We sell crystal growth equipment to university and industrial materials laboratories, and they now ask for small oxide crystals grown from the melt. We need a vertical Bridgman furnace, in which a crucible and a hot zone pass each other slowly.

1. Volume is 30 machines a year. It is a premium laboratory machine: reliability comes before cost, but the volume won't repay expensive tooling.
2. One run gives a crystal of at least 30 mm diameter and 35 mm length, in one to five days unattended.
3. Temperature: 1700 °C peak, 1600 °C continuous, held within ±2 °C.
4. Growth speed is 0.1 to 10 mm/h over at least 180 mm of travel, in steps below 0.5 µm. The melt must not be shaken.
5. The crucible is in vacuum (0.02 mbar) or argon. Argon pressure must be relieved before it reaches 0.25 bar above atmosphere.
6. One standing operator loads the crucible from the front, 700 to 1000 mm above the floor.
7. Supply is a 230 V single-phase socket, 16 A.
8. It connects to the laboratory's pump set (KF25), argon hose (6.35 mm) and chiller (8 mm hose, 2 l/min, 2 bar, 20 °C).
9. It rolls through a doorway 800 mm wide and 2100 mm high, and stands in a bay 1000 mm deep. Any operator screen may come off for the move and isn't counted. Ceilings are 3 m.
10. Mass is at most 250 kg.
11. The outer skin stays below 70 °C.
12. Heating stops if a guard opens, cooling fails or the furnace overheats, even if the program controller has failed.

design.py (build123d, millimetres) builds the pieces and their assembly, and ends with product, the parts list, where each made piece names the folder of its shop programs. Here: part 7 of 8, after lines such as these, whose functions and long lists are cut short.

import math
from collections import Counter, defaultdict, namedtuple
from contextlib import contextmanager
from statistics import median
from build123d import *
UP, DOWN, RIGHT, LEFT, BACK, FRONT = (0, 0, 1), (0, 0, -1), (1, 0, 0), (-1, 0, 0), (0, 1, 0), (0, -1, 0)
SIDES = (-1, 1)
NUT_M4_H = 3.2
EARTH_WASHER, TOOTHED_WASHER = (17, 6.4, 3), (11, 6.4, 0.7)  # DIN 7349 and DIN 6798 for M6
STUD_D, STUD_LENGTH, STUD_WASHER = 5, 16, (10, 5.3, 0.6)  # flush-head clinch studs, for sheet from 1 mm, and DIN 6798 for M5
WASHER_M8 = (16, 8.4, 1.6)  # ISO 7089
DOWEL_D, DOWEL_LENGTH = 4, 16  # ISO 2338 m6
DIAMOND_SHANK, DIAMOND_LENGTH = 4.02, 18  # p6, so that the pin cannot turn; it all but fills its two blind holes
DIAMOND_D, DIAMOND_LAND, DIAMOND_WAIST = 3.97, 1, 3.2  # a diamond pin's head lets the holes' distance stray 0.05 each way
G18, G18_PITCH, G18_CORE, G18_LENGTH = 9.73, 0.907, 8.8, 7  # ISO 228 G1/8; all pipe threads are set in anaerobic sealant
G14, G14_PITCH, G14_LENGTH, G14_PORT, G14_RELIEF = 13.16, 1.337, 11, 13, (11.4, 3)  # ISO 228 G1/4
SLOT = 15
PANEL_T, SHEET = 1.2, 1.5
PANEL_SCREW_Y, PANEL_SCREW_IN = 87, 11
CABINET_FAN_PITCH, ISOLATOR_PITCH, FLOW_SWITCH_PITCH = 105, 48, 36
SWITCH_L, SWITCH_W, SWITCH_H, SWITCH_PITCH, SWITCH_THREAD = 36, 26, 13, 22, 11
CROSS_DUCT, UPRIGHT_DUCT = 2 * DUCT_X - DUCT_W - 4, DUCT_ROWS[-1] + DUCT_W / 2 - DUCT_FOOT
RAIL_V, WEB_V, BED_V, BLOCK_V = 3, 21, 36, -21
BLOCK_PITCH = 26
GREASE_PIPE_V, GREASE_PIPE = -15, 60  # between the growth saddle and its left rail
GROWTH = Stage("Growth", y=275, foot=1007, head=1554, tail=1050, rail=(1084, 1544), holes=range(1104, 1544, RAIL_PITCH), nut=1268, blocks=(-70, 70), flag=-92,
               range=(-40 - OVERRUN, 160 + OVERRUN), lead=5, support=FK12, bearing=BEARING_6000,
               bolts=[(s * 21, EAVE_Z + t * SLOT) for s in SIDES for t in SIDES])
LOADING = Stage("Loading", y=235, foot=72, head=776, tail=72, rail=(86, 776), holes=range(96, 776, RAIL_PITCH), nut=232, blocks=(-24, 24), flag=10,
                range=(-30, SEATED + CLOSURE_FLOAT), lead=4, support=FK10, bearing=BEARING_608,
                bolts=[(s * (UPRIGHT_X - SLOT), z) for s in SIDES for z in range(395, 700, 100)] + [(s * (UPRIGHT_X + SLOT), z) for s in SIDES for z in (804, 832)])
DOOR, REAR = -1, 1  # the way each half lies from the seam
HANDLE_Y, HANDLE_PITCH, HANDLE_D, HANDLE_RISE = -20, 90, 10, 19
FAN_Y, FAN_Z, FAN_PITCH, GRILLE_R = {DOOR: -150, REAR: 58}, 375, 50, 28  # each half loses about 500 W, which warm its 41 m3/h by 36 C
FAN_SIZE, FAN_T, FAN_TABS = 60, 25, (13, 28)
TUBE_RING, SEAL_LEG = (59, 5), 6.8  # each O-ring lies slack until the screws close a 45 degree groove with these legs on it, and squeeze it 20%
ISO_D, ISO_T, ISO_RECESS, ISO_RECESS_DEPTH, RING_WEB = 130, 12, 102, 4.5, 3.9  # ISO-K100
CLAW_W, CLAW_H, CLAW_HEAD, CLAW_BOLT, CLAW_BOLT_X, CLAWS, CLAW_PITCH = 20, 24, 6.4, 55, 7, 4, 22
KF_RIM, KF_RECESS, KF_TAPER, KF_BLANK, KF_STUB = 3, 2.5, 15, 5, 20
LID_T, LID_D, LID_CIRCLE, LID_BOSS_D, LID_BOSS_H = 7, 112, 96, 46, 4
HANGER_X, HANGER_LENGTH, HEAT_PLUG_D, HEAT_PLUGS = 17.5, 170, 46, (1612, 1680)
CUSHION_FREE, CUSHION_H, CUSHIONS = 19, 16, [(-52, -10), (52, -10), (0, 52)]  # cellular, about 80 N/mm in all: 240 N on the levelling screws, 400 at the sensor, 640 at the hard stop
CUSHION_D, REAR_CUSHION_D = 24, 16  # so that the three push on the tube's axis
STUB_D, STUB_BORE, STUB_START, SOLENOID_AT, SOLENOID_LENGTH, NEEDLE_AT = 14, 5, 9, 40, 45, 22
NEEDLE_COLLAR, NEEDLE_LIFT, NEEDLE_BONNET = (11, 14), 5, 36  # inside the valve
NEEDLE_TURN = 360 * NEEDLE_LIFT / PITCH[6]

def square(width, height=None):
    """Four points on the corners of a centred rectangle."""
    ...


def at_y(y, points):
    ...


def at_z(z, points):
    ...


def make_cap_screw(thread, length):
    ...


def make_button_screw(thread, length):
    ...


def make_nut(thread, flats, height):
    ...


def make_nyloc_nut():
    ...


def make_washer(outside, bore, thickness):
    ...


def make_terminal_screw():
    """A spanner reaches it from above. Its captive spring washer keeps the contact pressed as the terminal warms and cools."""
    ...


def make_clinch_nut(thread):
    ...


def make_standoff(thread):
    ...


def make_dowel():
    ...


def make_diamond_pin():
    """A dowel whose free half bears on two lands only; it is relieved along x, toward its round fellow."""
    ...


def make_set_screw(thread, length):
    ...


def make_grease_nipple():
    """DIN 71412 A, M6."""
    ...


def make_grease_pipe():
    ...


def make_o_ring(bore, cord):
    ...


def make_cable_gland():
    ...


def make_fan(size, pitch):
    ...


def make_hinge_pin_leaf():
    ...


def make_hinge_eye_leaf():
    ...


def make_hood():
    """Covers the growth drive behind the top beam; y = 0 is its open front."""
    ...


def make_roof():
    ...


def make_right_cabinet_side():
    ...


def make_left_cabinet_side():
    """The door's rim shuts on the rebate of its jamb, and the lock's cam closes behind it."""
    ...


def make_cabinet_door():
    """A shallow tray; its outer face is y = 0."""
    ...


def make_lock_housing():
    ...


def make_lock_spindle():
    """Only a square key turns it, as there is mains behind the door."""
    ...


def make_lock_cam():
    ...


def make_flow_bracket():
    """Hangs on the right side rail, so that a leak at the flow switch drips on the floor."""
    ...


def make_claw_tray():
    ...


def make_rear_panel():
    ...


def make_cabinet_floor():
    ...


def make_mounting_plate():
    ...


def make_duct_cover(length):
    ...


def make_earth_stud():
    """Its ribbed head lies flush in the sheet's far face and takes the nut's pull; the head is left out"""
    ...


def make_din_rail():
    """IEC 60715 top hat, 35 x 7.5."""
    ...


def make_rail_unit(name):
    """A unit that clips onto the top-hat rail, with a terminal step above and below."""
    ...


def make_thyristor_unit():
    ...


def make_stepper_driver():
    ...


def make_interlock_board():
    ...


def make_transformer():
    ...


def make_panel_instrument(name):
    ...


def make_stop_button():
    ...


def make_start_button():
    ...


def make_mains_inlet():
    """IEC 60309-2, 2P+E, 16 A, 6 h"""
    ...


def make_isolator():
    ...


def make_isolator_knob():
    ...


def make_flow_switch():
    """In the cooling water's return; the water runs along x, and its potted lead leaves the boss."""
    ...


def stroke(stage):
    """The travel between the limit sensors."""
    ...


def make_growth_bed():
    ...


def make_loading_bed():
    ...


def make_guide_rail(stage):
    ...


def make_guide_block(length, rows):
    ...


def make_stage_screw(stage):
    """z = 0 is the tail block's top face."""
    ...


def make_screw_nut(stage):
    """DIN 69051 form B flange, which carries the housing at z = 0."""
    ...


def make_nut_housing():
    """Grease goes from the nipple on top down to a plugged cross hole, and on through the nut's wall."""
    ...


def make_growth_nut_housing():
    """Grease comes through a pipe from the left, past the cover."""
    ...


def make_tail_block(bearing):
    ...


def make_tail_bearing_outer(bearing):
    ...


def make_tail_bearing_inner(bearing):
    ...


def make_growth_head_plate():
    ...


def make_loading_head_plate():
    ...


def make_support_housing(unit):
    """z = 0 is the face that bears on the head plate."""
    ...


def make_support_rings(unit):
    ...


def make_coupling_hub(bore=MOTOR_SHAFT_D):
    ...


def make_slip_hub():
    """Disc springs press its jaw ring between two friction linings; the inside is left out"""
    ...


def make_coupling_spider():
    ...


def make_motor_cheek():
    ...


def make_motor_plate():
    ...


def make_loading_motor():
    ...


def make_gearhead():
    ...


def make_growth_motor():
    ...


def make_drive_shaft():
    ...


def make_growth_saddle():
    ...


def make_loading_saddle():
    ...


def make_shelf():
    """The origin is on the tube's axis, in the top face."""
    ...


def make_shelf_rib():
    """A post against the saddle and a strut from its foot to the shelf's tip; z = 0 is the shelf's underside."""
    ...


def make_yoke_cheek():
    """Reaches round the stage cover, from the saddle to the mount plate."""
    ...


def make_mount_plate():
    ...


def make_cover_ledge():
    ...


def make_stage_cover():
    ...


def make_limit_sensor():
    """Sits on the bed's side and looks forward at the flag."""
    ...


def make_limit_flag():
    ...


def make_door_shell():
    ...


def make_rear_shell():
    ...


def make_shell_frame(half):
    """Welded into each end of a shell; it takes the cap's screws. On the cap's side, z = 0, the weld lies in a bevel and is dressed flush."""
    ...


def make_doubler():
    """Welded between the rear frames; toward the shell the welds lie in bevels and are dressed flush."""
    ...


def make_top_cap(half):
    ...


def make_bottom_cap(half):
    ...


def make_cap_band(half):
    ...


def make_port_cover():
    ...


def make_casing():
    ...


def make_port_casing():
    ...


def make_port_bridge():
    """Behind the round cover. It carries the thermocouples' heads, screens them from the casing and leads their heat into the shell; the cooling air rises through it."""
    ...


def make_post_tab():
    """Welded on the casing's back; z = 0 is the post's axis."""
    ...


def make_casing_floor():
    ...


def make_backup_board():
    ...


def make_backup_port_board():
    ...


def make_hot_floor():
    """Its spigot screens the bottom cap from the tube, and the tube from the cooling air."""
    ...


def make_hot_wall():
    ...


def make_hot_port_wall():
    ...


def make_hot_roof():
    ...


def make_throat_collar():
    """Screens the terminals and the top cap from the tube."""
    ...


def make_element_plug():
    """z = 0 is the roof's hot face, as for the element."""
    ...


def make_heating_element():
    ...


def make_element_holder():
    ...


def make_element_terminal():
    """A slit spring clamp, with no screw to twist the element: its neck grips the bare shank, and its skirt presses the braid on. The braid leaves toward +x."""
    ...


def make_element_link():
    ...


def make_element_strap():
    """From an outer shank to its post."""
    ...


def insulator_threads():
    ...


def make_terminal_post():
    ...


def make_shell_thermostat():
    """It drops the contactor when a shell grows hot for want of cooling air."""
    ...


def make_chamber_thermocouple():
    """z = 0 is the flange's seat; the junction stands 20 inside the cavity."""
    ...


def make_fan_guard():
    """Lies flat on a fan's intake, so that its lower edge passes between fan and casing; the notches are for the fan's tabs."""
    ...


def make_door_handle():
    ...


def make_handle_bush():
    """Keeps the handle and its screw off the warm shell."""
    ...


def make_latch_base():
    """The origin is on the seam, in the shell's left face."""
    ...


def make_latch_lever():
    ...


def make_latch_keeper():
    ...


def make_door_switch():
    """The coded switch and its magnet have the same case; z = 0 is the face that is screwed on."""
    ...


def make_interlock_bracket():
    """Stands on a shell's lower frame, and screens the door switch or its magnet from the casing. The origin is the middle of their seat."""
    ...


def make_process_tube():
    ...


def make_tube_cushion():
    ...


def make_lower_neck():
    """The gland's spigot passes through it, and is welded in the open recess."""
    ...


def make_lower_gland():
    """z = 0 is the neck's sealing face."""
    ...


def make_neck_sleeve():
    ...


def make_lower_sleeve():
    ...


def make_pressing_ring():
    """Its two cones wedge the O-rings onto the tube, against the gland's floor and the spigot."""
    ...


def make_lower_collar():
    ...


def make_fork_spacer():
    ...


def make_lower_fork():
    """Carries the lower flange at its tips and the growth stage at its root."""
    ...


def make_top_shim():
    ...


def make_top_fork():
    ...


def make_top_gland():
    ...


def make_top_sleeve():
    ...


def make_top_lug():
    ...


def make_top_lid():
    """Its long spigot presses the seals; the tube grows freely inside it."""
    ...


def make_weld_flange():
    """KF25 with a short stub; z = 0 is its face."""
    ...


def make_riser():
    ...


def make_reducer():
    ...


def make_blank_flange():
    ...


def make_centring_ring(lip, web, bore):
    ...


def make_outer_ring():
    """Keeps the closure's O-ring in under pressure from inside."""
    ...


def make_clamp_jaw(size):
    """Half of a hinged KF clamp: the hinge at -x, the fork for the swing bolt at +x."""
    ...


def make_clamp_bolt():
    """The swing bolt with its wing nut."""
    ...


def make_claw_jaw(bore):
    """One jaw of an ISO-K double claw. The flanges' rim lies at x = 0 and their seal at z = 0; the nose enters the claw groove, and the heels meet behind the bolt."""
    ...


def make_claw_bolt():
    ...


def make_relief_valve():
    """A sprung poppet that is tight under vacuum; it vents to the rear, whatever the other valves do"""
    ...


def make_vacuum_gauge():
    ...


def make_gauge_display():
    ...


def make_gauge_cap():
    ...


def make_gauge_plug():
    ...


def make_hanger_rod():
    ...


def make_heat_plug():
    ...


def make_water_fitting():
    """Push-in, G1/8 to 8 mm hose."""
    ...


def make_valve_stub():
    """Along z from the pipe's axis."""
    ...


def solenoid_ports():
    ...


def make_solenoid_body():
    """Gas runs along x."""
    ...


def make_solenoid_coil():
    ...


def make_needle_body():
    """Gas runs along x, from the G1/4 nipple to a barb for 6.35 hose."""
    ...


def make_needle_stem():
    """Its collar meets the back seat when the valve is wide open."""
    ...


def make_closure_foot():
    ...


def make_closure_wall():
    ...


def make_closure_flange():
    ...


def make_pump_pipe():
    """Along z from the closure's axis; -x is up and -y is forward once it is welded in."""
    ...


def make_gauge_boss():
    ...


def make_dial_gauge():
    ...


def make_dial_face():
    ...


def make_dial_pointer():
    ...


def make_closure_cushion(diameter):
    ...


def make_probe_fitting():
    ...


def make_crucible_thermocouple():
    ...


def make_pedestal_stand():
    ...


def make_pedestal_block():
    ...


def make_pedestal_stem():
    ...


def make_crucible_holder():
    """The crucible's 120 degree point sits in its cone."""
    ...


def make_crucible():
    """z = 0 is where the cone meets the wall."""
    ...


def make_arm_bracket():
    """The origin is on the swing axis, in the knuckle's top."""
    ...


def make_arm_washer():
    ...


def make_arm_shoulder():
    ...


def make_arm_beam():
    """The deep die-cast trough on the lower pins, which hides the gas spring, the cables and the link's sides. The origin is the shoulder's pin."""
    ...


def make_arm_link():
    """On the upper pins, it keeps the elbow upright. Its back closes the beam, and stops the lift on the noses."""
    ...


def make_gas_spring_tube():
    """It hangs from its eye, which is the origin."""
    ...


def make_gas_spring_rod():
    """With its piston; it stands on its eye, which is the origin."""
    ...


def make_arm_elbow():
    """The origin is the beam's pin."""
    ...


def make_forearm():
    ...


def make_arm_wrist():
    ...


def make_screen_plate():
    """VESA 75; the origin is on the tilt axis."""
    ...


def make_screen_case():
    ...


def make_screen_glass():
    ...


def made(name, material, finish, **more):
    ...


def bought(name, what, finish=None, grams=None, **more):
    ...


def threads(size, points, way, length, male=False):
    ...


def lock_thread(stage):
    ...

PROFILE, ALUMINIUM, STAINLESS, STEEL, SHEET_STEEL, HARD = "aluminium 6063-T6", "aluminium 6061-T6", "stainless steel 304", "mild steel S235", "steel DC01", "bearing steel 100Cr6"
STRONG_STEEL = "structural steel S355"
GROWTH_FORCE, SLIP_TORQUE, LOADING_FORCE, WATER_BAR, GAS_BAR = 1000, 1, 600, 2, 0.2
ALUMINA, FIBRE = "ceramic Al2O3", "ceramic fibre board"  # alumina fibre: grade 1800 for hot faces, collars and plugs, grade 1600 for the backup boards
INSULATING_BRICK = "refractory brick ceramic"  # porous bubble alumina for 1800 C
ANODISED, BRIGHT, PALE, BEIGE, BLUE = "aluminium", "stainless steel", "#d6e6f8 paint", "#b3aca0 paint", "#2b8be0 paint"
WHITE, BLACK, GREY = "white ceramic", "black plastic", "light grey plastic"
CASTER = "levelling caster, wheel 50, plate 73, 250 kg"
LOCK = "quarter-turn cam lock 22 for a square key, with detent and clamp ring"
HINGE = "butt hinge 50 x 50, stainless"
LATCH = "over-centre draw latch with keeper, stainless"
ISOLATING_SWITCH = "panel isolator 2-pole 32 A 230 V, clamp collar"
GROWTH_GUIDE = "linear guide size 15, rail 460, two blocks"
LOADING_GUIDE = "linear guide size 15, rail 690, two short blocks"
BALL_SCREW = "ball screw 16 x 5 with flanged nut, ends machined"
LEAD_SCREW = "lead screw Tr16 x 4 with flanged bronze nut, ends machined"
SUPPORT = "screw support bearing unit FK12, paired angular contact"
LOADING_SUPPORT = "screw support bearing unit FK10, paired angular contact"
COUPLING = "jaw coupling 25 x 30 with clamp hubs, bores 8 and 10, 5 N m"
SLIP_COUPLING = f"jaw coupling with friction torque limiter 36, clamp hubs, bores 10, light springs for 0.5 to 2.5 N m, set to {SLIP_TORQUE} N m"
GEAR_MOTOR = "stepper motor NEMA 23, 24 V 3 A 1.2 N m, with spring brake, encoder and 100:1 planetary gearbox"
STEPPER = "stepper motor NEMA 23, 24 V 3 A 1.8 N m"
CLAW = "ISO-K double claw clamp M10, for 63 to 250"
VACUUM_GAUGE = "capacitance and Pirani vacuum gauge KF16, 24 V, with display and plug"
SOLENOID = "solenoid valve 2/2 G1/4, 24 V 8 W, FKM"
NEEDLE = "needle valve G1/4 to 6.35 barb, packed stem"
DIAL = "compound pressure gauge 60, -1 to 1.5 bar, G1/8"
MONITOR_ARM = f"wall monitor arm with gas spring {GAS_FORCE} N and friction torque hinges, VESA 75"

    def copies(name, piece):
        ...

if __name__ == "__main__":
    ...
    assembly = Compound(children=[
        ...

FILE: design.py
        *copies("Cross duct cover", make_duct_cover(CROSS_DUCT)),  # Cross duct cover
        *copies("Upright duct cover", make_duct_cover(UPRIGHT_DUCT)),  # Upright duct cover
        *copies("Hood", make_hood()),  # Hood
        *copies("Roof", make_roof()),  # Roof
        *copies("Left cabinet side", make_left_cabinet_side()),  # Left cabinet side
        *copies("Right cabinet side", make_right_cabinet_side()),  # Right cabinet side
        *copies("Cabinet door", make_cabinet_door()),  # Cabinet door
        *copies("Rear panel", make_rear_panel()),  # Rear panel
        *copies("Cabinet floor", make_cabinet_floor()),  # Cabinet floor
        *copies("Lock housing", make_lock_housing()),  # Lock housing
        *copies("Lock spindle", make_lock_spindle()),  # Lock spindle
        *copies("Lock cam", make_lock_cam()),  # Lock cam
        *copies("Hinge pin leaf", make_hinge_pin_leaf()),  # Hinge pin leaf
        *copies("Hinge eye leaf", make_hinge_eye_leaf()),  # Hinge eye leaf
        *copies("Mounting plate", make_mounting_plate()),  # Mounting plate
        *copies("Interlock board", make_interlock_board()),  # Interlock board
        *copies("DIN rail", make_din_rail()),  # DIN rail
        *copies("Transformer", make_transformer()),  # Transformer
        *copies("Thyristor unit", make_thyristor_unit()),  # Thyristor unit
        *copies("Stepper driver", make_stepper_driver()),  # Stepper driver
        *copies("Main breaker", make_rail_unit("Main breaker")),  # Main breaker
        *copies("Control breaker", make_rail_unit("Control breaker")),  # Control breaker
        *copies("Contactor", make_rail_unit("Contactor")),  # Contactor
        *copies("Fuse holder", make_rail_unit("Fuse holder")),  # Fuse holder
        *copies("Power supply", make_rail_unit("Power supply")),  # Power supply
        *copies("Logic controller", make_rail_unit("Logic controller")),  # Logic controller
        *copies("Analogue module", make_rail_unit("Analogue module")),  # Analogue module
        *copies("Cabinet thermostat", make_rail_unit("Cabinet thermostat")),  # Cabinet thermostat
        *copies("Earth bar", make_rail_unit("Earth bar")),  # Earth bar
        *copies("Mains distributor", make_rail_unit("Mains distributor")),  # Mains distributor
        *copies("Control distributor", make_rail_unit("Control distributor")),  # Control distributor
        *copies("Flow switch", make_flow_switch()),  # Flow switch
        *copies("Flow bracket", make_flow_bracket()),  # Flow bracket
        *copies("Program controller", make_panel_instrument("Program controller")),  # Program controller
        *copies("Temperature limiter", make_panel_instrument("Temperature limiter")),  # Temperature limiter
        *copies("Stop button", make_stop_button()),  # Stop button
        *copies("Start button", make_start_button()),  # Start button
        *copies("Mains inlet", make_mains_inlet()),  # Mains inlet
        *copies("Isolator", make_isolator()),  # Isolator
        *copies("Isolator knob", make_isolator_knob()),  # Isolator knob
        *copies("Cabinet fan", make_fan(120, CABINET_FAN_PITCH)),  # Cabinet fan
        *copies("Cable gland", make_cable_gland()),  # Cable gland
        *copies("Gland nut", make_nut(16, 24, 8)),  # Gland nut
        *copies("Earth stud", make_earth_stud()),  # Earth stud
        *copies("Earth washer", make_washer(*EARTH_WASHER)),  # Earth washer
        *copies("Toothed washer", make_washer(*TOOTHED_WASHER)),  # Toothed washer
        *copies("Stud washer", make_washer(*STUD_WASHER)),  # Stud washer
        *copies("Growth bed", make_growth_bed()),  # Growth bed
        *copies("Loading bed", make_loading_bed()),  # Loading bed
        *copies("Growth rail", make_guide_rail(GROWTH)),  # Growth rail
        *copies("Growth guide block", make_guide_block(57, (-BLOCK_PITCH / 2, BLOCK_PITCH / 2))),  # Growth guide block
        *copies("Loading rail", make_guide_rail(LOADING)),  # Loading rail
        *copies("Loading guide block", make_guide_block(40, (0,))),  # Loading guide block
        *copies("Growth screw", make_stage_screw(GROWTH)),  # Growth screw
        *copies("Growth nut", make_screw_nut(GROWTH)),  # Growth nut
        *copies("Loading screw", make_stage_screw(LOADING)),  # Loading screw
        *copies("Loading nut", make_screw_nut(LOADING)),  # Loading nut
        *copies("Nut housing", make_nut_housing()),  # Nut housing
        *copies("Growth nut housing", make_growth_nut_housing()),  # Growth nut housing
        *copies("Grease pipe", make_grease_pipe()),  # Grease pipe
        *copies("Tail block", make_tail_block(GROWTH.bearing)),  # Tail block
        *copies("Loading tail block", make_tail_block(LOADING.bearing)),  # Loading tail block
        *copies("Tail bearing inner ring", make_tail_bearing_inner(GROWTH.bearing)),  # Tail bearing inner ring
        *copies("Loading tail bearing inner ring", make_tail_bearing_inner(LOADING.bearing)),  # Loading tail bearing inner ring
        *copies("Tail bearing outer ring", make_tail_bearing_outer(GROWTH.bearing)),  # Tail bearing outer ring
        *copies("Loading tail bearing outer ring", make_tail_bearing_outer(LOADING.bearing)),  # Loading tail bearing outer ring
        *copies("Growth head plate", make_growth_head_plate()),  # Growth head plate
        *copies("Loading head plate", make_loading_head_plate()),  # Loading head plate
        *copies("Support housing", make_support_housing(GROWTH.support)),  # Support housing
        *copies("Loading support housing", make_support_housing(LOADING.support)),  # Loading support housing
        *copies("Support rings", make_support_rings(GROWTH.support)),  # Support rings
        *copies("Loading support rings", make_support_rings(LOADING.support)),  # Loading support rings
        *copies("Lock nut", make_nut(12, 18, 6)),  # Lock nut
        *copies("Loading lock nut", make_nut(10, 16, 5)),  # Loading lock nut
        *copies("Coupling screw hub", make_coupling_hub(LOADING.support.stub)),  # Coupling screw hub
        *copies("Coupling hub", make_coupling_hub()),  # Coupling hub
        *copies("Coupling spider", make_coupling_spider()),  # Coupling spider
        *copies("Slip hub", make_slip_hub()),  # Slip hub
        *copies("Slip coupling spider", make_coupling_spider()),  # Slip coupling spider
        *copies("Slip coupling hub", make_coupling_hub()),  # Slip coupling hub
        *copies("Motor cheek", make_motor_cheek()),  # Motor cheek
        *copies("Motor plate", make_motor_plate()),  # Motor plate
        *copies("Growth gearhead", make_gearhead()),  # Growth gearhead
        *copies("Growth motor", make_growth_motor()),  # Growth motor
        *copies("Growth motor shaft", make_drive_shaft()),  # Growth motor shaft
        *copies("Loading motor", make_loading_motor()),  # Loading motor
        *copies("Loading motor shaft", make_drive_shaft()),  # Loading motor shaft
        *copies("Growth saddle", make_growth_saddle()),  # Growth saddle
        *copies("Loading saddle", make_loading_saddle()),  # Loading saddle
        *copies("Shelf", make_shelf()),  # Shelf
        *copies("Shelf rib", make_shelf_rib()),  # Shelf rib
        *copies("Dowel", make_dowel()),  # Dowel
        *copies("Diamond pin", make_diamond_pin()),  # Diamond pin
        *copies("Grease nipple", make_grease_nipple()),  # Grease nipple
        *copies("Yoke cheek", make_yoke_cheek()),  # Yoke cheek
        *copies("Mount plate", make_mount_plate()),  # Mount plate

        *copies("Cover ledge", make_cover_ledge()),  # Cover ledge
        *copies("Stage cover", make_stage_cover()),  # Stage cover
        *copies("Limit sensor", make_limit_sensor()),  # Limit sensor
        *copies("Limit flag", make_limit_flag()),  # Limit flag
        *copies("Door shell", make_door_shell()),  # Door shell
        *copies("Rear shell", make_rear_shell()),  # Rear shell
        *copies("Door shell frame", make_shell_frame(DOOR)),  # Door shell frame
        *copies("Rear shell frame", make_shell_frame(REAR)),  # Rear shell frame
        *copies("Doubler", make_doubler()),  # Doubler
        *copies("Door top cap", make_top_cap(DOOR)),  # Door top cap
        *copies("Rear top cap", make_top_cap(REAR)),  # Rear top cap
        *copies("Door bottom cap", make_bottom_cap(DOOR)),  # Door bottom cap
        *copies("Rear bottom cap", make_bottom_cap(REAR)),  # Rear bottom cap
        *copies("Door cap band", make_cap_band(DOOR)),  # Door cap band
        *copies("Rear cap band", make_cap_band(REAR)),  # Rear cap band
        *copies("Port cover", make_port_cover()),  # Port cover
        *copies("Casing", make_casing()),  # Casing
        *copies("Port casing", make_port_casing()),  # Port casing
        *copies("Post tab", make_post_tab()),  # Post tab
        *copies("Casing floor", make_casing_floor()),  # Casing floor
        *copies("Backup board", make_backup_board()),  # Backup board
        *copies("Backup port board", make_backup_port_board()),  # Backup port board
        *copies("Hot floor", make_hot_floor()),  # Hot floor
        *copies("Hot wall", make_hot_wall()),  # Hot wall
        *copies("Hot port wall", make_hot_port_wall()),  # Hot port wall
        *copies("Hot roof", make_hot_roof()),  # Hot roof
        *copies("Throat collar", make_throat_collar()),  # Throat collar
        *copies("Element plug", make_element_plug()),  # Element plug
        *copies("Heating element", make_heating_element()),  # Heating element
        *copies("Element holder", make_element_holder()),  # Element holder
        *copies("Element terminal", make_element_terminal()),  # Element terminal
        *copies("Element link", make_element_link()),  # Element link
        *copies("Element strap", make_element_strap()),  # Element strap
        *copies("Terminal post", make_terminal_post()),  # Terminal post
        *copies("Shell thermostat", make_shell_thermostat()),  # Shell thermostat
        *copies("Chamber thermocouple", make_chamber_thermocouple()),  # Chamber thermocouple
        *copies("Chamber fan", make_fan(FAN_SIZE, FAN_PITCH)),  # Chamber fan
        *copies("Fan guard", make_fan_guard()),  # Fan guard
        *copies("Port bridge", make_port_bridge()),  # Port bridge
        *copies("Interlock bracket", make_interlock_bracket()),  # Interlock bracket
        *copies("Door handle", make_door_handle()),  # Door handle
        *copies("Handle bush", make_handle_bush()),  # Handle bush
        *copies("Latch base", make_latch_base()),  # Latch base
        *copies("Latch lever", make_latch_lever()),  # Latch lever
        *copies("Latch keeper", make_latch_keeper()),  # Latch keeper
        *copies("Door switch", make_door_switch()),  # Door switch
        *copies("Door magnet", make_door_switch()),  # Door magnet
        *copies("Process tube", make_process_tube()),  # Process tube
        *copies("Tube cushion", make_tube_cushion()),  # Tube cushion
        *copies("Lower neck", make_lower_neck()),  # Lower neck
        *copies("Lower gland", make_lower_gland()),  # Lower gland
        *copies("Neck sleeve", make_neck_sleeve()),  # Neck sleeve
        *copies("Lower sleeve", make_lower_sleeve()),  # Lower sleeve
        *copies("Lower collar", make_lower_collar()),  # Lower collar
        *copies("Pressing ring", make_pressing_ring()),  # Pressing ring
        *copies("Tube O-ring", make_o_ring(*TUBE_RING)),  # Tube O-ring
        *copies("Lid O-ring", make_o_ring(78, 3)),  # Lid O-ring
        *copies("Fork spacer", make_fork_spacer()),  # Fork spacer
        *copies("Lower fork", make_lower_fork()),  # Lower fork
        *copies("Top shim", make_top_shim()),  # Top shim
        *copies("Top fork", make_top_fork()),  # Top fork
        *copies("Top gland", make_top_gland()),  # Top gland
        *copies("Top sleeve", make_top_sleeve()),  # Top sleeve
        *copies("Top lug", make_top_lug()),  # Top lug
        *copies("Top lid", make_top_lid()),  # Top lid
        *copies("Riser", make_riser()),  # Riser
        *copies("KF25 weld flange", make_weld_flange()),  # KF25 weld flange
        *copies("Reducer", make_reducer()),  # Reducer
        *copies("Valve stub", make_valve_stub()),  # Valve stub
        *copies("Hanger rod", make_hanger_rod()),  # Hanger rod
        *copies("Heat plug", make_heat_plug()),  # Heat plug
        *copies("Water fitting", make_water_fitting()),  # Water fitting
        *copies("Brass water fitting", make_water_fitting()),  # Brass water fitting
        *copies("KF25 centring ring", make_centring_ring(26, 28, 24)),  # KF25 centring ring
        *copies("KF25 O-ring", make_o_ring(28, 5)),  # KF25 O-ring
        *copies("KF16 centring ring", make_centring_ring(17, 18, 15)),  # KF16 centring ring
        *copies("KF16 O-ring", make_o_ring(18, 5)),  # KF16 O-ring
        *copies("ISO100 centring ring", make_centring_ring(ISO_RECESS - 0.3, 104, 98)),  # ISO100 centring ring
        *copies("ISO100 O-ring", make_o_ring(104, 5.3)),  # ISO100 O-ring
        *copies("ISO100 outer ring", make_outer_ring()),  # ISO100 outer ring
        *copies("KF25 clamp jaw", make_clamp_jaw(25)),  # KF25 clamp jaw
        *copies("KF25 clamp bolt", make_clamp_bolt()),  # KF25 clamp bolt
        *copies("KF16 clamp jaw", make_clamp_jaw(16)),  # KF16 clamp jaw
        *copies("KF16 clamp bolt", make_clamp_bolt()),  # KF16 clamp bolt
        *copies("Claw clamp", make_claw_jaw(10)),  # Claw clamp
        *copies("Claw jaw", make_claw_jaw(10.5)),  # Claw jaw
        *copies("Claw bolt", make_claw_bolt()),  # Claw bolt
        *copies("Claw tray", make_claw_tray()),  # Claw tray
        *copies("Relief valve", make_relief_valve()),  # Relief valve
        *copies("Vacuum gauge", make_vacuum_gauge()),  # Vacuum gauge
        *copies("Gauge display", make_gauge_display()),  # Gauge display
        *copies("Gauge cap", make_gauge_cap()),  # Gauge cap
        *copies("Gauge plug", make_gauge_plug()),  # Gauge plug
        *copies("Solenoid valve body", make_solenoid_body()),  # Solenoid valve body
        *copies("Solenoid valve coil", make_solenoid_coil()),  # Solenoid valve coil
        *copies("Needle valve body", make_needle_body()),  # Needle valve body
        *copies("Needle valve stem", make_needle_stem()),  # Needle valve stem
        *copies("Closure foot", make_closure_foot()),  # Closure foot
        *copies("Closure wall", make_closure_wall()),  # Closure wall
        *copies("Closure flange", make_closure_flange()),  # Closure flange
        *copies("Pump pipe", make_pump_pipe()),  # Pump pipe
        *copies("Gauge boss", make_gauge_boss()),  # Gauge boss
        *copies("Blank flange", make_blank_flange()),  # Blank flange
        *copies("Closure cushion", make_closure_cushion(CUSHION_D)),  # Closure cushion
        *copies("Rear cushion", make_closure_cushion(REAR_CUSHION_D)),  # Rear cushion
        *copies("Dial gauge", make_dial_gauge()),  # Dial gauge
        *copies("Dial face", make_dial_face()),  # Dial face
        *copies("Dial pointer", make_dial_pointer()),  # Dial pointer
        *copies("Probe fitting", make_probe_fitting()),  # Probe fitting
        *copies("Crucible thermocouple", make_crucible_thermocouple()),  # Crucible thermocouple
        *copies("Pedestal stand", make_pedestal_stand()),  # Pedestal stand
        *copies("Pedestal block", make_pedestal_block()),  # Pedestal block
        *copies("Pedestal stem", make_pedestal_stem()),  # Pedestal stem
        *copies("Crucible holder", make_crucible_holder()),  # Crucible holder
        *copies("Crucible", make_crucible()),  # Crucible
        *copies("Arm bracket", make_arm_bracket()),  # Arm bracket
        *copies("Arm washer", make_arm_washer()),  # Arm washer
        *copies("Arm shoulder", make_arm_shoulder()),  # Arm shoulder
        *copies("Arm beam", make_arm_beam()),  # Arm beam
        *copies("Arm link", make_arm_link()),  # Arm link
        *copies("Gas spring tube", make_gas_spring_tube()),  # Gas spring tube
        *copies("Gas spring rod", make_gas_spring_rod()),  # Gas spring rod
        *copies("Arm elbow", make_arm_elbow()),  # Arm elbow
        *copies("Forearm", make_forearm()),  # Forearm
        *copies("Arm wrist", make_arm_wrist()),  # Arm wrist
        *copies("Screen plate", make_screen_plate()),  # Screen plate
        *copies("Screen case", make_screen_case()),  # Screen case
        *copies("Screen glass", make_screen_glass()),  # Screen glass
        *copies("Nut M4", make_nut(4, 7, NUT_M4_H)),  # Nut M4
        *copies("Nut M5", make_nut(5, 8, 4.7)),  # Nut M5
        *copies("Nyloc nut M8", make_nyloc_nut()),  # Nyloc nut M8
        *copies("Washer M8", make_washer(*WASHER_M8)),  # Washer M8
        *copies("Clinch nut M3", make_clinch_nut(3)),  # Clinch nut M3
        *copies("Clinch nut M4", make_clinch_nut(4)),  # Clinch nut M4
        *copies("Standoff M3", make_standoff(3)),  # Standoff M3
        *copies("Standoff M4", make_standoff(4)),  # Standoff M4
        *copies("Button screw M3x6", make_button_screw(3, 6)),  # Button screw M3x6
        *copies("Button screw M3x10", make_button_screw(3, 10)),  # Button screw M3x10
        *copies("Button screw M4x6", make_button_screw(4, 6)),  # Button screw M4x6
        *copies("Button screw M4x8", make_button_screw(4, 8)),  # Button screw M4x8
        *copies("Button screw M4x10", make_button_screw(4, 10)),  # Button screw M4x10
        *copies("Button screw M4x14", make_button_screw(4, 14)),  # Button screw M4x14
        *copies("Button screw M5x8", make_button_screw(5, 8)),  # Button screw M5x8
        *copies("Button screw M5x10", make_button_screw(5, 10)),  # Button screw M5x10
        *copies("Button screw M6x8", make_button_screw(6, 8)),  # Button screw M6x8
        *copies("Button screw M6x10", make_button_screw(6, 10)),  # Button screw M6x10
        *copies("Button screw M6x12", make_button_screw(6, 12)),  # Button screw M6x12
        *copies("Button screw M6x14", make_button_screw(6, 14)),  # Button screw M6x14
        *copies("Button screw M6x16", make_button_screw(6, 16)),  # Button screw M6x16
        *copies("Cap screw M3x25", make_cap_screw(3, 25)),  # Cap screw M3x25
        *copies("Cap screw M4x12", make_cap_screw(4, 12)),  # Cap screw M4x12
        *copies("Cap screw M4x16", make_cap_screw(4, 16)),  # Cap screw M4x16
        *copies("Cap screw M4x20", make_cap_screw(4, 20)),  # Cap screw M4x20
        *copies("Cap screw M5x12", make_cap_screw(5, 12)),  # Cap screw M5x12
        *copies("Cap screw M5x16", make_cap_screw(5, 16)),  # Cap screw M5x16
        *copies("Cap screw M5x20", make_cap_screw(5, 20)),  # Cap screw M5x20
        *copies("Cap screw M5x25", make_cap_screw(5, 25)),  # Cap screw M5x25
        *copies("Cap screw M5x40", make_cap_screw(5, 40)),  # Cap screw M5x40
        *copies("Cap screw M6x12", make_cap_screw(6, 12)),  # Cap screw M6x12
        *copies("Cap screw M6x16", make_cap_screw(6, 16)),  # Cap screw M6x16
        *copies("Cap screw M6x20", make_cap_screw(6, 20)),  # Cap screw M6x20
        *copies("Cap screw M6x25", make_cap_screw(6, 25)),  # Cap screw M6x25
        *copies("Cap screw M6x40", make_cap_screw(6, 40)),  # Cap screw M6x40
        *copies("Cap screw M6x60", make_cap_screw(6, 60)),  # Cap screw M6x60
        *copies("Cap screw M8x20", make_cap_screw(8, 20)),  # Cap screw M8x20
        *copies("Cap screw M8x25", make_cap_screw(8, 25)),  # Cap screw M8x25
        *copies("Cap screw M8x70", make_cap_screw(8, 70)),  # Cap screw M8x70
        *copies("Stop screw M6x12", make_cap_screw(6, 12)),  # Stop screw M6x12
        *copies("Set screw M4x4", make_set_screw(4, 4)),  # Set screw M4x4
        *copies("Terminal screw M5x12", make_terminal_screw()),  # Terminal screw M5x12
        *copies("Earth screw M6x12", make_button_screw(6, 12)),  # Earth screw M6x12
    ])

    needle_at = SOLENOID_AT + SOLENOID_LENGTH + NEEDLE_AT
    barb_at = needle_at + 48
    latches_open = {"latch 1": 90, "latch 2": 90}
    valves_open = {"inlet valve": NEEDLE_TURN, "outlet valve": NEEDLE_TURN}
    sealed = {"loading": stroke(LOADING)[1]}
    product = {
        "name": "Vertical Bridgman crystal growth furnace, 1700 C",
        "yearly": 30,
        "pieces": {
            # Frame
            **made("Side rail", PROFILE, ANODISED),
            **made("Cross rail", PROFILE, ANODISED),
            **made("Stage rail", PROFILE, ANODISED),
            **made("Front post", PROFILE, ANODISED),
            **made("Rear post", PROFILE, ANODISED),
            **made("Upright", PROFILE, ANODISED),
            **made("Waist rail", PROFILE, ANODISED),
            **made("Eave rail", PROFILE, ANODISED),
            **made("Gusset", PROFILE, ANODISED),
            **bought("Corner bracket", "die-cast corner bracket 35 x 35 x 28, slot 8", "aluminium", 28, material="aluminium A380"),
            **bought("End cap", "end cap for 60 x 60 profile", BLACK, 14, material="PA6"),
            **bought("Slot nut", "slot nut M6 with spring leaf and bonding ridges, slot 8", "zinc steel", 9, material="mild steel S235", threads=threads(6, [(0, 0, -0.7)], DOWN, 6.9)),
            **made("Post face strip", "PVC", BLACK),
            **made("Post side strip", "PVC", BLACK),
            **made("Post lower strip", "PVC", BLACK),
            **made("Post upper strip", "PVC", BLACK),
            **made("Rear post strip", "PVC", BLACK),
            **made("Toe strip", "PVC", BLACK),
            **made("Side rail strip", "PVC", BLACK),
            **made("Waist strip", "PVC", BLACK),
            **made("Eave strip", "PVC", BLACK),
            **made("Beam strip", "PVC", BLACK),
            **made("Front rail strip", "PVC", BLACK),
            **made("Stage rail strip", "PVC", BLACK),
            **made("Caster pad", ALUMINIUM, ANODISED),
            **bought("Caster plate", CASTER, "zinc steel", 250, material="mild steel S235"),
            **bought("Caster body", CASTER, "#e9e5df paint", 380, material="aluminium A380", threads=threads(12, [(-12, 0, 10)], UP, 34)),
            **bought("Caster wheel", CASTER, "#4a4a4c plastic", 55, material="PA6"),
            **bought("Caster foot", CASTER, BLACK, 70, threads=threads(12, [(-12, 0, 10)], UP, 34, male=True)),
            **bought("Caster thumbwheel", CASTER, "#a8442a plastic", 15, material="PA6"),
            # Shields and panels
            **made("Lower shield", STAINLESS, BRIGHT),
            **made("Upper shield", STAINLESS, BRIGHT),
            **made("Lower side panel", SHEET_STEEL, PALE),
            **made("Upper side panel", SHEET_STEEL, PALE),
            **made("Control panel", SHEET_STEEL, PALE),
            **bought("Panel block", "clamp-in panel mounting block, slot 8, with M4 nut", BLACK, 14, material="PA6-GF30", threads=threads(4, [(0, SHEET - SLOT, PANEL_SCREW_IN)], BACK, 2 * (SLOT - SHEET))),
            **bought("Grommet", "membrane grommet 16 for two cables of 5", "black rubber", 2, material="rubber EPDM"),
            **bought("Lead grommet", "membrane grommet for a hole of 10", "black rubber", 1, material="rubber EPDM"),
            **bought("Floor grommet", "membrane grommet for a hole of 10 in plate of 4", "black rubber", 1, material="rubber EPDM"),
            **bought("Blanking plug", "blind grommet 25", "black rubber", 3, material="rubber EPDM"),
            **bought("Plate grommet", "cable grommet 26 x 32", "black rubber", 4, material="rubber EPDM"),
            **bought("Plate cable entry", "six-way membrane grommet 32, for sheet of 2", "black rubber", 6, material="rubber EPDM"),
            **bought("Hood cable entry", "six-way membrane grommet 32, for sheet of 1.2", "black rubber", 6, material="rubber EPDM"),
            **bought("Elbow gland M16", "swept elbow cable gland M16", BLACK, 12, material="PA6", threads=threads(16, [(0, 0, 0)], DOWN, 8, male=True)),
            **bought("Elbow gland M20", "swept elbow cable gland M20, nickel-plated", "chrome", 55, material="brass CW617N", threads=threads(20, [(0, 0, 0)], DOWN, 8, male=True)),
            **bought("Elbow gland M32", "swept elbow cable gland M32 with a seal for two cables of 9, nickel-plated", "chrome", 150, material="brass CW617N", threads=threads(32, [(0, 0, 0)], DOWN, 8, male=True)),
            **bought("Gland nut M20", "gland lock nut M20 x 1.5, nickel-plated", "chrome", 8, material="brass CW617N", threads=threads(20, [(0, 0, 0)], UP, 5)),
            **bought("Gland nut M32", "gland lock nut M32 x 1.5, nickel-plated", "chrome", 13, material="brass CW617N", threads=threads(32, [(0, 0, 0)], UP, 5)),
            **bought("Cable clip", "P-clip 10, M4", BLACK, 1, material="PA6"),
            **bought("Lead clip", "P-clip 4, M4", BLACK, 1, material="PA6"),
            **bought("Steel clip", "P-clip 3, M4, stainless with silicone liner", BRIGHT, 3, material=STAINLESS),
            **bought("Tie mount", "snap-in cable tie mount, slot 8", BLACK, 1, material="PA6"),
            **made("Cable cleat", "acetal (POM)", BLACK),
            **made("Loop bracket", STEEL, "zinc steel"),
            **made("Lacing bar", STEEL, "zinc steel"),
            **made("Switch bracket", SHEET_STEEL, "zinc steel"),
            **made("Flow bracket", STAINLESS, BRIGHT),
            **made("Claw tray", STAINLESS, BRIGHT),
            **bought("Cross duct", "slotted wiring duct 40 x 60, 400 long", GREY, 95, material="PVC"),
            **bought("Upright duct", "slotted wiring duct 40 x 60, 920 long", GREY, 200, material="PVC"),
            **bought("Cross duct cover", "wiring duct cover 40, 400 long", GREY, 35, material="PVC"),
            **bought("Upright duct cover", "wiring duct cover 40, 920 long", GREY, 80, material="PVC"),
            **made("Hood", SHEET_STEEL, PALE),
            **made("Roof", SHEET_STEEL, PALE),
            **made("Left cabinet side", SHEET_STEEL, PALE),
            **made("Right cabinet side", SHEET_STEEL, PALE),
            **made("Cabinet door", SHEET_STEEL, PALE),
            **made("Rear panel", SHEET_STEEL, PALE),
            **made("Cabinet floor", STEEL, PALE),
            **bought("Lock housing", LOCK, "chrome", 30, material="zinc"),
            **bought("Lock spindle", LOCK, "chrome", 25, material="zinc"),
            **bought("Lock cam", LOCK, "zinc steel", 20, material=STEEL),
            **bought("Hinge pin leaf", HINGE, BRIGHT, 45, material=STAINLESS),
            **bought("Hinge eye leaf", HINGE, BRIGHT, 32, material=STAINLESS),
            # Electrics
            **made("Mounting plate", "galvanised steel DX51D", "zinc steel"),
            **made("Interlock board", "FR4", "green plastic"),
            **bought("DIN rail", "top-hat rail 35 x 7.5, 380 long", "zinc steel", 130, material=SHEET_STEEL),
            **bought("Transformer", "transformer 3 kVA, 230 V to 36 V 83 A", "#3b3f45 paint", 32000),
            **bought("Thyristor unit", "phase-angle thyristor unit 230 V 40 A with current limit", "#30343a paint", 1400),
            **bought("Stepper driver", "microstepping driver 24 to 50 V 4.2 A", "black paint", 280),
            **bought("Main breaker", "circuit breaker 2-pole D16, 230 V", GREY, 220),
            **bought("Control breaker", "circuit breaker 2-pole C6, 230 V", GREY, 220),
            **bought("Contactor", "contactor 25 A, coil 24 V DC", GREY, 480),
            **bought("Fuse holder", "fuse holder 14 x 51, one pole and neutral, with 25 A semiconductor fuse", GREY, 200),
            **bought("Power supply", "rail power supply 230 V to 24 V 240 W", "aluminium", 1000),
            **bought("Logic controller", "logic controller 24 V, 18 inputs, 12 outputs, two pulse trains", GREY, 420),
            **bought("Analogue module", "thermocouple and 0 to 10 V input module 24 V", GREY, 150),
            **bought("Cabinet thermostat", "rail thermostat 0 to 60 C, contact opens on rise, 24 V DC 1 A, set to 50 C", GREY, 40),
            **bought("Earth bar", "earth terminal block for the rail, nineteen ways, 6 mm2", "#7fae3a plastic", 120),
            **bought("Mains distributor", "two-pole distribution terminal block, three ways, 6 mm2", GREY, 70),
            **bought("Control distributor", "two-pole distribution terminal block, seven ways, each outlet fused in its plus, with a terminal on the 0 V bus", GREY, 190),
            **bought("Flow switch", "water flow switch G1/8, reed contact closing at 1 l/min, 24 V 1 A, potted lead", "brass", 210, material="brass CW617N",
                     threads=threads(G18, [(-30, 0, 17), (30 - G18_LENGTH, 0, 17)], RIGHT, G18_LENGTH) + threads(4, [(s * FLOW_SWITCH_PITCH / 2, 0, 0) for s in SIDES], UP, 9)),
            **bought("Program controller", "PID program controller 96 x 48, type B input, 24 V, with panel clips", BLACK, 300),
            **bought("Temperature limiter", "over-temperature limiter 48 x 48, type B input, 24 V, with panel clips", BLACK, 170),
            **bought("Stop button", "emergency stop button 22 mm, positive-opening NC contact, clamp collar", "red plastic", 80),
            **bought("Start button", "lit push button 22 mm 24 V, clamp collar", "green plastic", 50),
            **bought("Mains inlet", "mains inlet IEC 60309 2P+E 16 A 230 V, flange 75", "#1f5fb8 plastic", 120, material="PA6"),
            **bought("Isolator", ISOLATING_SWITCH, GREY, 140, threads=threads(4, at_z(-PANEL_T, square(ISOLATOR_PITCH)), DOWN, 10)),
            **bought("Isolator knob", ISOLATING_SWITCH, "red plastic", 50),
            **bought("Cabinet fan", "fan 120 x 25, 24 V 4 W", BLACK, 160, threads=threads(4, at_z(0, square(CABINET_FAN_PITCH)), UP, FAN_T)),
            **bought("Cable gland", "GLAND M16", BLACK),
            **bought("Gland nut", "ISO4035 M16x1.5"),
            **bought("Earth stud", f"STUD M{STUD_D}x{STUD_LENGTH}"),
            **bought("Stud washer", "toothed lock washer 5.3 x 10, DIN 6798", BRIGHT, 0.2, material=STAINLESS),
            **bought("Earth washer", "thick washer 6.4 x 17 x 3, DIN 7349", BRIGHT, 4.6, material=STAINLESS),
            **bought("Toothed washer", "toothed lock washer 6.4 x 11, DIN 6798", BRIGHT, 0.3, material=STAINLESS),
            # Screw stages
            **made("Growth bed", ALUMINIUM, ANODISED),
            **made("Loading bed", ALUMINIUM, ANODISED),
            **bought("Growth rail", GROWTH_GUIDE, "steel", 550, material=HARD),
            **bought("Growth guide block", GROWTH_GUIDE, "steel", 150, material=HARD, threads=threads(4, at_y(BLOCK_V, square(BLOCK_PITCH)), BACK, 7)),
            **bought("Loading rail", LOADING_GUIDE, "steel", 830, material=HARD),
            **bought("Loading guide block", LOADING_GUIDE, "steel", 80, material=HARD, threads=threads(4, [(s * BLOCK_PITCH / 2, BLOCK_V, 0) for s in SIDES], BACK, 7)),
            **bought("Growth screw", BALL_SCREW, "steel", 750, material=HARD, threads=[lock_thread(GROWTH)]),
            **bought("Growth nut", BALL_SCREW, "steel", 180, material=HARD),
            **bought("Loading screw", LEAD_SCREW, "steel", 930, material="steel C45", threads=[lock_thread(LOADING)]),
            **bought("Loading nut", LEAD_SCREW, "bronze", 220, material="phosphor bronze"),
            **made("Nut housing", ALUMINIUM, ANODISED),
            **made("Growth nut housing", ALUMINIUM, ANODISED),
            **made("Tail block", STEEL, "#b9b23e zinc"),
            **bought("Tail bearing inner ring", "BEARING 6000"),
            **bought("Tail bearing outer ring", "BEARING 6000"),
            **made("Loading tail block", STEEL, "#b9b23e zinc"),
            **bought("Loading tail bearing inner ring", "BEARING 608"),
            **bought("Loading tail bearing outer ring", "BEARING 608"),
            **made("Growth head plate", ALUMINIUM, ANODISED),
            **made("Loading head plate", ALUMINIUM, ANODISED),
            **bought("Support housing", SUPPORT, "blackened steel", 210, material="steel C45"),
            **bought("Support rings", SUPPORT, "steel", 45, material=HARD),
            **bought("Lock nut", "ISO4035 M12x1"),
            **bought("Loading support housing", LOADING_SUPPORT, "blackened steel", 190, material="steel C45"),
            **bought("Loading support rings", LOADING_SUPPORT, "steel", 35, material=HARD),
            **bought("Loading lock nut", "ISO4035 M10x1"),
            **bought("Coupling screw hub", COUPLING, "aluminium", 16, material=ALUMINIUM),
            **bought("Coupling hub", COUPLING, "aluminium", 15, material=ALUMINIUM),
            **bought("Coupling spider", COUPLING, "#b0302a plastic", 5),
            **bought("Slip hub", SLIP_COUPLING, "blackened steel", 140, material="steel C45"),
            **bought("Slip coupling spider", SLIP_COUPLING, "#b0302a plastic", 5),
            **bought("Slip coupling hub", SLIP_COUPLING, "aluminium", 15, material=ALUMINIUM),
            **made("Motor cheek", ALUMINIUM, ANODISED),
            **made("Motor plate", ALUMINIUM, ANODISED),
            **bought("Growth gearhead", GEAR_MOTOR, "aluminium", 1300),
            **bought("Growth motor", GEAR_MOTOR, "black paint", 1450),
            **bought("Growth motor shaft", GEAR_MOTOR, "steel", 26, material="steel C45"),
            **bought("Loading motor", STEPPER, "black paint", 1000),
            **bought("Loading motor shaft", STEPPER, "steel", 26, material="steel C45"),
            **made("Growth saddle", ALUMINIUM, ANODISED),
            **made("Loading saddle", ALUMINIUM, ANODISED),
            **made("Shelf", ALUMINIUM, ANODISED),
            **made("Shelf rib", ALUMINIUM, ANODISED),
            **bought("Dowel", f"ISO2338 {DOWEL_D}x{DOWEL_LENGTH}"),
            **bought("Diamond pin", f"diamond locating pin {DOWEL_D} x {DIAMOND_LENGTH}, shank p6, head {DIAMOND_D}, hardened and ground", BRIGHT, 1.5, material="bearing steel 100Cr6"),
            **bought("Grease nipple", "grease nipple DIN 71412 A M6", "zinc steel", 3, material="free-cutting steel 11SMnPb30", threads=threads(6, [(0, 0, 0)], DOWN, 5, male=True)),
            **bought("Grease pipe", f"grease nipple extension M6 x {GREASE_PIPE}", "zinc steel", 26, material="free-cutting steel 11SMnPb30",
                     threads=threads(6, [(0, 0, 0)], DOWN, 6, male=True) + threads(6, [(0, 0, GREASE_PIPE)], DOWN, 7)),
            **made("Yoke cheek", ALUMINIUM, ANODISED),
            **made("Mount plate", ALUMINIUM, ANODISED),
            **made("Cover ledge", ALUMINIUM, ANODISED),
            **made("Stage cover", "aluminium 5052-H32", ANODISED),
            **bought("Limit sensor", "inductive limit sensor 18 x 18, 24 V, range 4", BLACK, 45),
            **made("Limit flag", SHEET_STEEL, "zinc steel"),
            # Heated chamber
            **made("Door shell", SHEET_STEEL, BEIGE),
            **made("Rear shell", SHEET_STEEL, BEIGE),
            **made("Door shell frame", STEEL, BEIGE),
            **made("Rear shell frame", STEEL, BEIGE),
            **made("Doubler", STEEL, BEIGE),
            **made("Door top cap", SHEET_STEEL, BLUE),
            **made("Rear top cap", SHEET_STEEL, BLUE),
            **made("Door bottom cap", STRONG_STEEL, BLUE),
            **made("Rear bottom cap", STRONG_STEEL, BLUE),
            **made("Door cap band", SHEET_STEEL, BLUE),
            **made("Rear cap band", SHEET_STEEL, BLUE),
            **made("Port cover", STAINLESS, "#cfdcee paint"),
            **made("Casing", STAINLESS, BRIGHT),
            **made("Port casing", STAINLESS, BRIGHT),
            **made("Post tab", STAINLESS, BRIGHT),
            **made("Casing floor", STAINLESS, BRIGHT),
            **made("Backup board", FIBRE, WHITE),
            **made("Backup port board", FIBRE, WHITE),
            **made("Hot floor", FIBRE, WHITE),
            **made("Hot wall", FIBRE, WHITE),
            **made("Hot port wall", FIBRE, WHITE),
            **made("Hot roof", FIBRE, WHITE),
            **made("Throat collar", FIBRE, WHITE),
            **made("Element plug", FIBRE, WHITE),
            **bought("Heating element", "molybdenum disilicide U heating element 4/9, grade 1900, 160 hot, 140 cold, 8 V 600 W", "#4d4a48 paint", 115),
            **bought("Element holder", "steatite clamp holder for two 9 mm shanks", WHITE, 28, material="ceramic steatite"),
            **bought("Element terminal", "spring clamp for braid on a 9 mm shank", BRIGHT, 8.5, material="stainless spring steel 301"),
            **bought("Element link", "aluminium braid 20 x 3, 100 A, 150 long, shank to shank", "aluminium", 22, material="aluminium 1050-H14"),
            **bought("Element strap", "aluminium braid 20 x 3, 100 A, 170 long, shank to copper-clad eye M5", "aluminium", 23, material="aluminium 1050-H14"),
            **bought("Terminal post", "steatite standoff insulator 20 x 25, M5 inserts", WHITE, 24, threads=threads(5, insulator_threads(), UP, 9)),
            **bought("Shell thermostat", "snap-disc thermostat, opens at 70 C, 24 V 2 A, M4, with tabs 2.8", "brass", 14, threads=threads(4, [(0, 0, 0)], UP, 6)),
            **bought("Chamber thermocouple", "type B thermocouple, alumina sheath 8 x 140, flanged head", WHITE, 67),
            **bought("Chamber fan", "metal fan 60 x 25, 24 V 7 W, 70 m3/h free, with tabs 2.8", "black paint", 110, threads=threads(4, at_z(0, square(FAN_PITCH)), UP, FAN_T)),
            **made("Fan guard", STAINLESS, BRIGHT),
            **made("Port bridge", SHEET_STEEL, BEIGE),
            **made("Interlock bracket", STAINLESS, BRIGHT),
            **bought("Door handle", "bow handle 10 x 90, M4", BRIGHT, 75, material=STAINLESS, threads=threads(4, [(0, 0, s * HANDLE_PITCH / 2) for s in SIDES], LEFT, 9)),
            **made("Handle bush", "PEEK", "#b8a98c plastic"),
            **bought("Latch base", LATCH, BRIGHT, 28, material=STAINLESS),
            **bought("Latch lever", LATCH, BRIGHT, 35, material=STAINLESS),
            **bought("Latch keeper", LATCH, BRIGHT, 15, material=STAINLESS),
            **bought("Door switch", "coded magnetic interlock switch 24 V", BLACK, 25, threads=threads(4, [(s * SWITCH_PITCH / 2, 0, 0) for s in SIDES], DOWN, SWITCH_THREAD)),
            **bought("Door magnet", "coded magnet for a guard interlock", BLACK, 20, threads=threads(4, [(s * SWITCH_PITCH / 2, 0, 0) for s in SIDES], DOWN, SWITCH_THREAD)),
            # Tube, flanges and gas path
            **made("Process tube", ALUMINA, WHITE),
            **made("Tube cushion", "PTFE", "white plastic"),
            **made("Lower neck", STAINLESS, BRIGHT),
            **made("Lower gland", STAINLESS, BRIGHT),
            **made("Neck sleeve", STAINLESS, BRIGHT),
            **made("Lower sleeve", STAINLESS, BRIGHT),
            **made("Lower collar", STAINLESS, BRIGHT),
            **made("Pressing ring", STAINLESS, BRIGHT),
            **bought("Tube O-ring", "ORING 59x5", "#b5432f rubber", material="silicone"),
            **bought("Lid O-ring", "ORING 78x3", material="rubber FKM"),
            **made("Fork spacer", ALUMINIUM, ANODISED),
            **made("Lower fork", ALUMINIUM, ANODISED),
            **made("Top shim", ALUMINIUM, ANODISED),
            **made("Top fork", ALUMINIUM, ANODISED),
            **made("Top gland", STAINLESS, BRIGHT),
            **made("Top sleeve", STAINLESS, BRIGHT),
            **made("Top lug", STAINLESS, BRIGHT),
            **made("Top lid", STAINLESS, BRIGHT, threads=threads(4, [(s * HANGER_X, 0, -LID_BOSS_H) for s in SIDES], UP, 6)),
            **made("Riser", STAINLESS, BRIGHT),
            **bought("KF25 weld flange", f"KF25 flange with weld stub 28 x 2, {KF_STUB} long", BRIGHT, 43, material=STAINLESS),
            **bought("Reducer", "KF25 to KF16 straight reducer", BRIGHT, 72, material=STAINLESS),
            **made("Valve stub", STAINLESS, BRIGHT, threads=threads(G14, [(0, 0, SOLENOID_AT)], UP, G14_LENGTH, male=True)),
            **bought("Hanger rod", f"ROD M4x{HANGER_LENGTH}", BRIGHT, material="molybdenum"),
            **made("Heat plug", FIBRE, WHITE),
            **bought("Water fitting", "push-in fitting G1/8 x 8, nickel-plated", "chrome", 18, material="brass CW617N", threads=threads(G18, [(0, 0, 0)], DOWN, 5.5, male=True)),
            **bought("Brass water fitting", "push-in fitting G1/8 x 8, brass", "brass", 18, material="brass CW617N", threads=threads(G18, [(0, 0, 0)], DOWN, 5.5, male=True)),
            **bought("KF25 centring ring", "KF25 centring ring with FKM O-ring", BRIGHT, 8, material=STAINLESS),
            **bought("KF25 O-ring", "KF25 centring ring with FKM O-ring", "black rubber", 4, material="rubber FKM"),
            **bought("KF16 centring ring", "KF16 centring ring with FKM O-ring", BRIGHT, 4, material=STAINLESS),
            **bought("KF16 O-ring", "KF16 centring ring with FKM O-ring", "black rubber", 3, material="rubber FKM"),
            **bought("ISO100 centring ring", "ISO100 centring ring with FKM O-ring and outer ring", BRIGHT, 48, material=STAINLESS),
            **bought("ISO100 O-ring", "ISO100 centring ring with FKM O-ring and outer ring", "black rubber", 14, material="rubber FKM"),
            **bought("ISO100 outer ring", "ISO100 centring ring with FKM O-ring and outer ring", "aluminium", 16, material=ALUMINIUM),
            **bought("KF25 clamp jaw", "KF25 hinged clamp with wing nut", "aluminium", 30, material="aluminium A380"),
            **bought("KF25 clamp bolt", "KF25 hinged clamp with wing nut", BRIGHT, 15, material=STAINLESS),
            **bought("KF16 clamp jaw", "KF16 hinged clamp with wing nut", "aluminium", 22, material="aluminium A380"),
            **bought("KF16 clamp bolt", "KF16 hinged clamp with wing nut", BRIGHT, 15, material=STAINLESS),
            **bought("Claw clamp", CLAW, "zinc steel", 55, material="steel C45", threads=threads(10, [(CLAW_BOLT_X, 0, 2)], UP, CLAW_H - 2)),
            **bought("Claw jaw", CLAW, "zinc steel", 55, material="steel C45"),
            **bought("Claw bolt", CLAW, "zinc steel", 45, material="steel C45", threads=threads(10, [(CLAW_BOLT_X, 0, 0)], UP, CLAW_BOLT - CLAW_H, male=True)),
            **bought("Relief valve", f"poppet relief valve G1/8, vacuum-tight, FKM, opens at {GAS_BAR} bar", BRIGHT, 28, material="stainless steel 316", threads=threads(G18, [(0, 0, 0)], DOWN, G18_LENGTH, male=True)),
            **bought("Vacuum gauge", VACUUM_GAUGE, "#aab2bc paint", 140),
            **bought("Gauge display", VACUUM_GAUGE, "#b8f5e0 plastic", 2),
            **bought("Gauge cap", VACUUM_GAUGE, "#1d3c78 plastic", 20),
            **bought("Gauge plug", VACUUM_GAUGE, BLACK, 18),
            **bought("Solenoid valve body", SOLENOID, "brass", 260, material="brass CW617N", threads=threads(G14, solenoid_ports(), RIGHT, G14_PORT)),
            **bought("Solenoid valve coil", SOLENOID, BLACK, 170),
            **bought("Needle valve body", NEEDLE, BRIGHT, 130, material="stainless steel 316", threads=threads(G14, [(0, 0, 0)], LEFT, G14_LENGTH, male=True) + threads(6, [(NEEDLE_AT, NEEDLE_BONNET, 0)], FRONT, 17)),
            **bought("Needle valve stem", NEEDLE, BRIGHT, 28, material="stainless steel 316", threads=threads(6, [(0, NEEDLE_BONNET, 0)], FRONT, 22, male=True)),
            **made("Closure foot", STAINLESS, BRIGHT),

            **made("Closure wall", STAINLESS, BRIGHT),
            **made("Closure flange", STAINLESS, BRIGHT),
            **made("Pump pipe", STAINLESS, BRIGHT),
            **made("Gauge boss", STAINLESS, BRIGHT),
            **bought("Blank flange", "KF25 blank flange", BRIGHT, 33, material=STAINLESS),
            **bought("Closure cushion", f"cellular polyurethane spring {CUSHION_D} x 6.6 x {CUSHION_FREE}, 400 kg/m3", "#d2742a rubber", 3.2, material="rubber PU"),
            **bought("Rear cushion", f"cellular polyurethane spring {REAR_CUSHION_D} x 6.6 x {CUSHION_FREE}, 400 kg/m3", "#d2742a rubber", 1.3, material="rubber PU"),
            **bought("Dial gauge", DIAL, BRIGHT, 150, material=STAINLESS, threads=threads(G18, [(0, 0, 0)], DOWN, G18_LENGTH, male=True)),
            **bought("Dial face", DIAL, "white paint", 5),
            **bought("Dial pointer", DIAL, "black paint", 0.2),
            **bought("Probe fitting", "bored-through compression fitting G1/8 x 6, PTFE ferrule", BRIGHT, 30, material="stainless steel 316", threads=threads(G18, [(0, 0, 0)], DOWN, G18_LENGTH, male=True)),
            **bought("Crucible thermocouple", "type B thermocouple, alumina sheath 6 x 510, ceramic head", WHITE, 90),
            **made("Pedestal stand", STAINLESS, BRIGHT),
            **made("Pedestal block", INSULATING_BRICK, WHITE),
            **made("Pedestal stem", ALUMINA, WHITE),
            **made("Crucible holder", ALUMINA, WHITE),
            **made("Crucible", ALUMINA, WHITE),
            # Screen and arm
            **bought("Arm bracket", MONITOR_ARM, "black paint", 420),
            **bought("Arm washer", MONITOR_ARM, "white plastic", 8),
            **bought("Arm shoulder", MONITOR_ARM, "black paint", 330),
            **bought("Arm beam", MONITOR_ARM, "black paint", 240),
            **bought("Arm link", MONITOR_ARM, "black paint", 145),
            **bought("Gas spring tube", MONITOR_ARM, "black paint", 75),
            **bought("Gas spring rod", MONITOR_ARM, "chrome", 45),
            **bought("Arm elbow", MONITOR_ARM, "black paint", 280),
            **bought("Forearm", MONITOR_ARM, "black paint", 380),
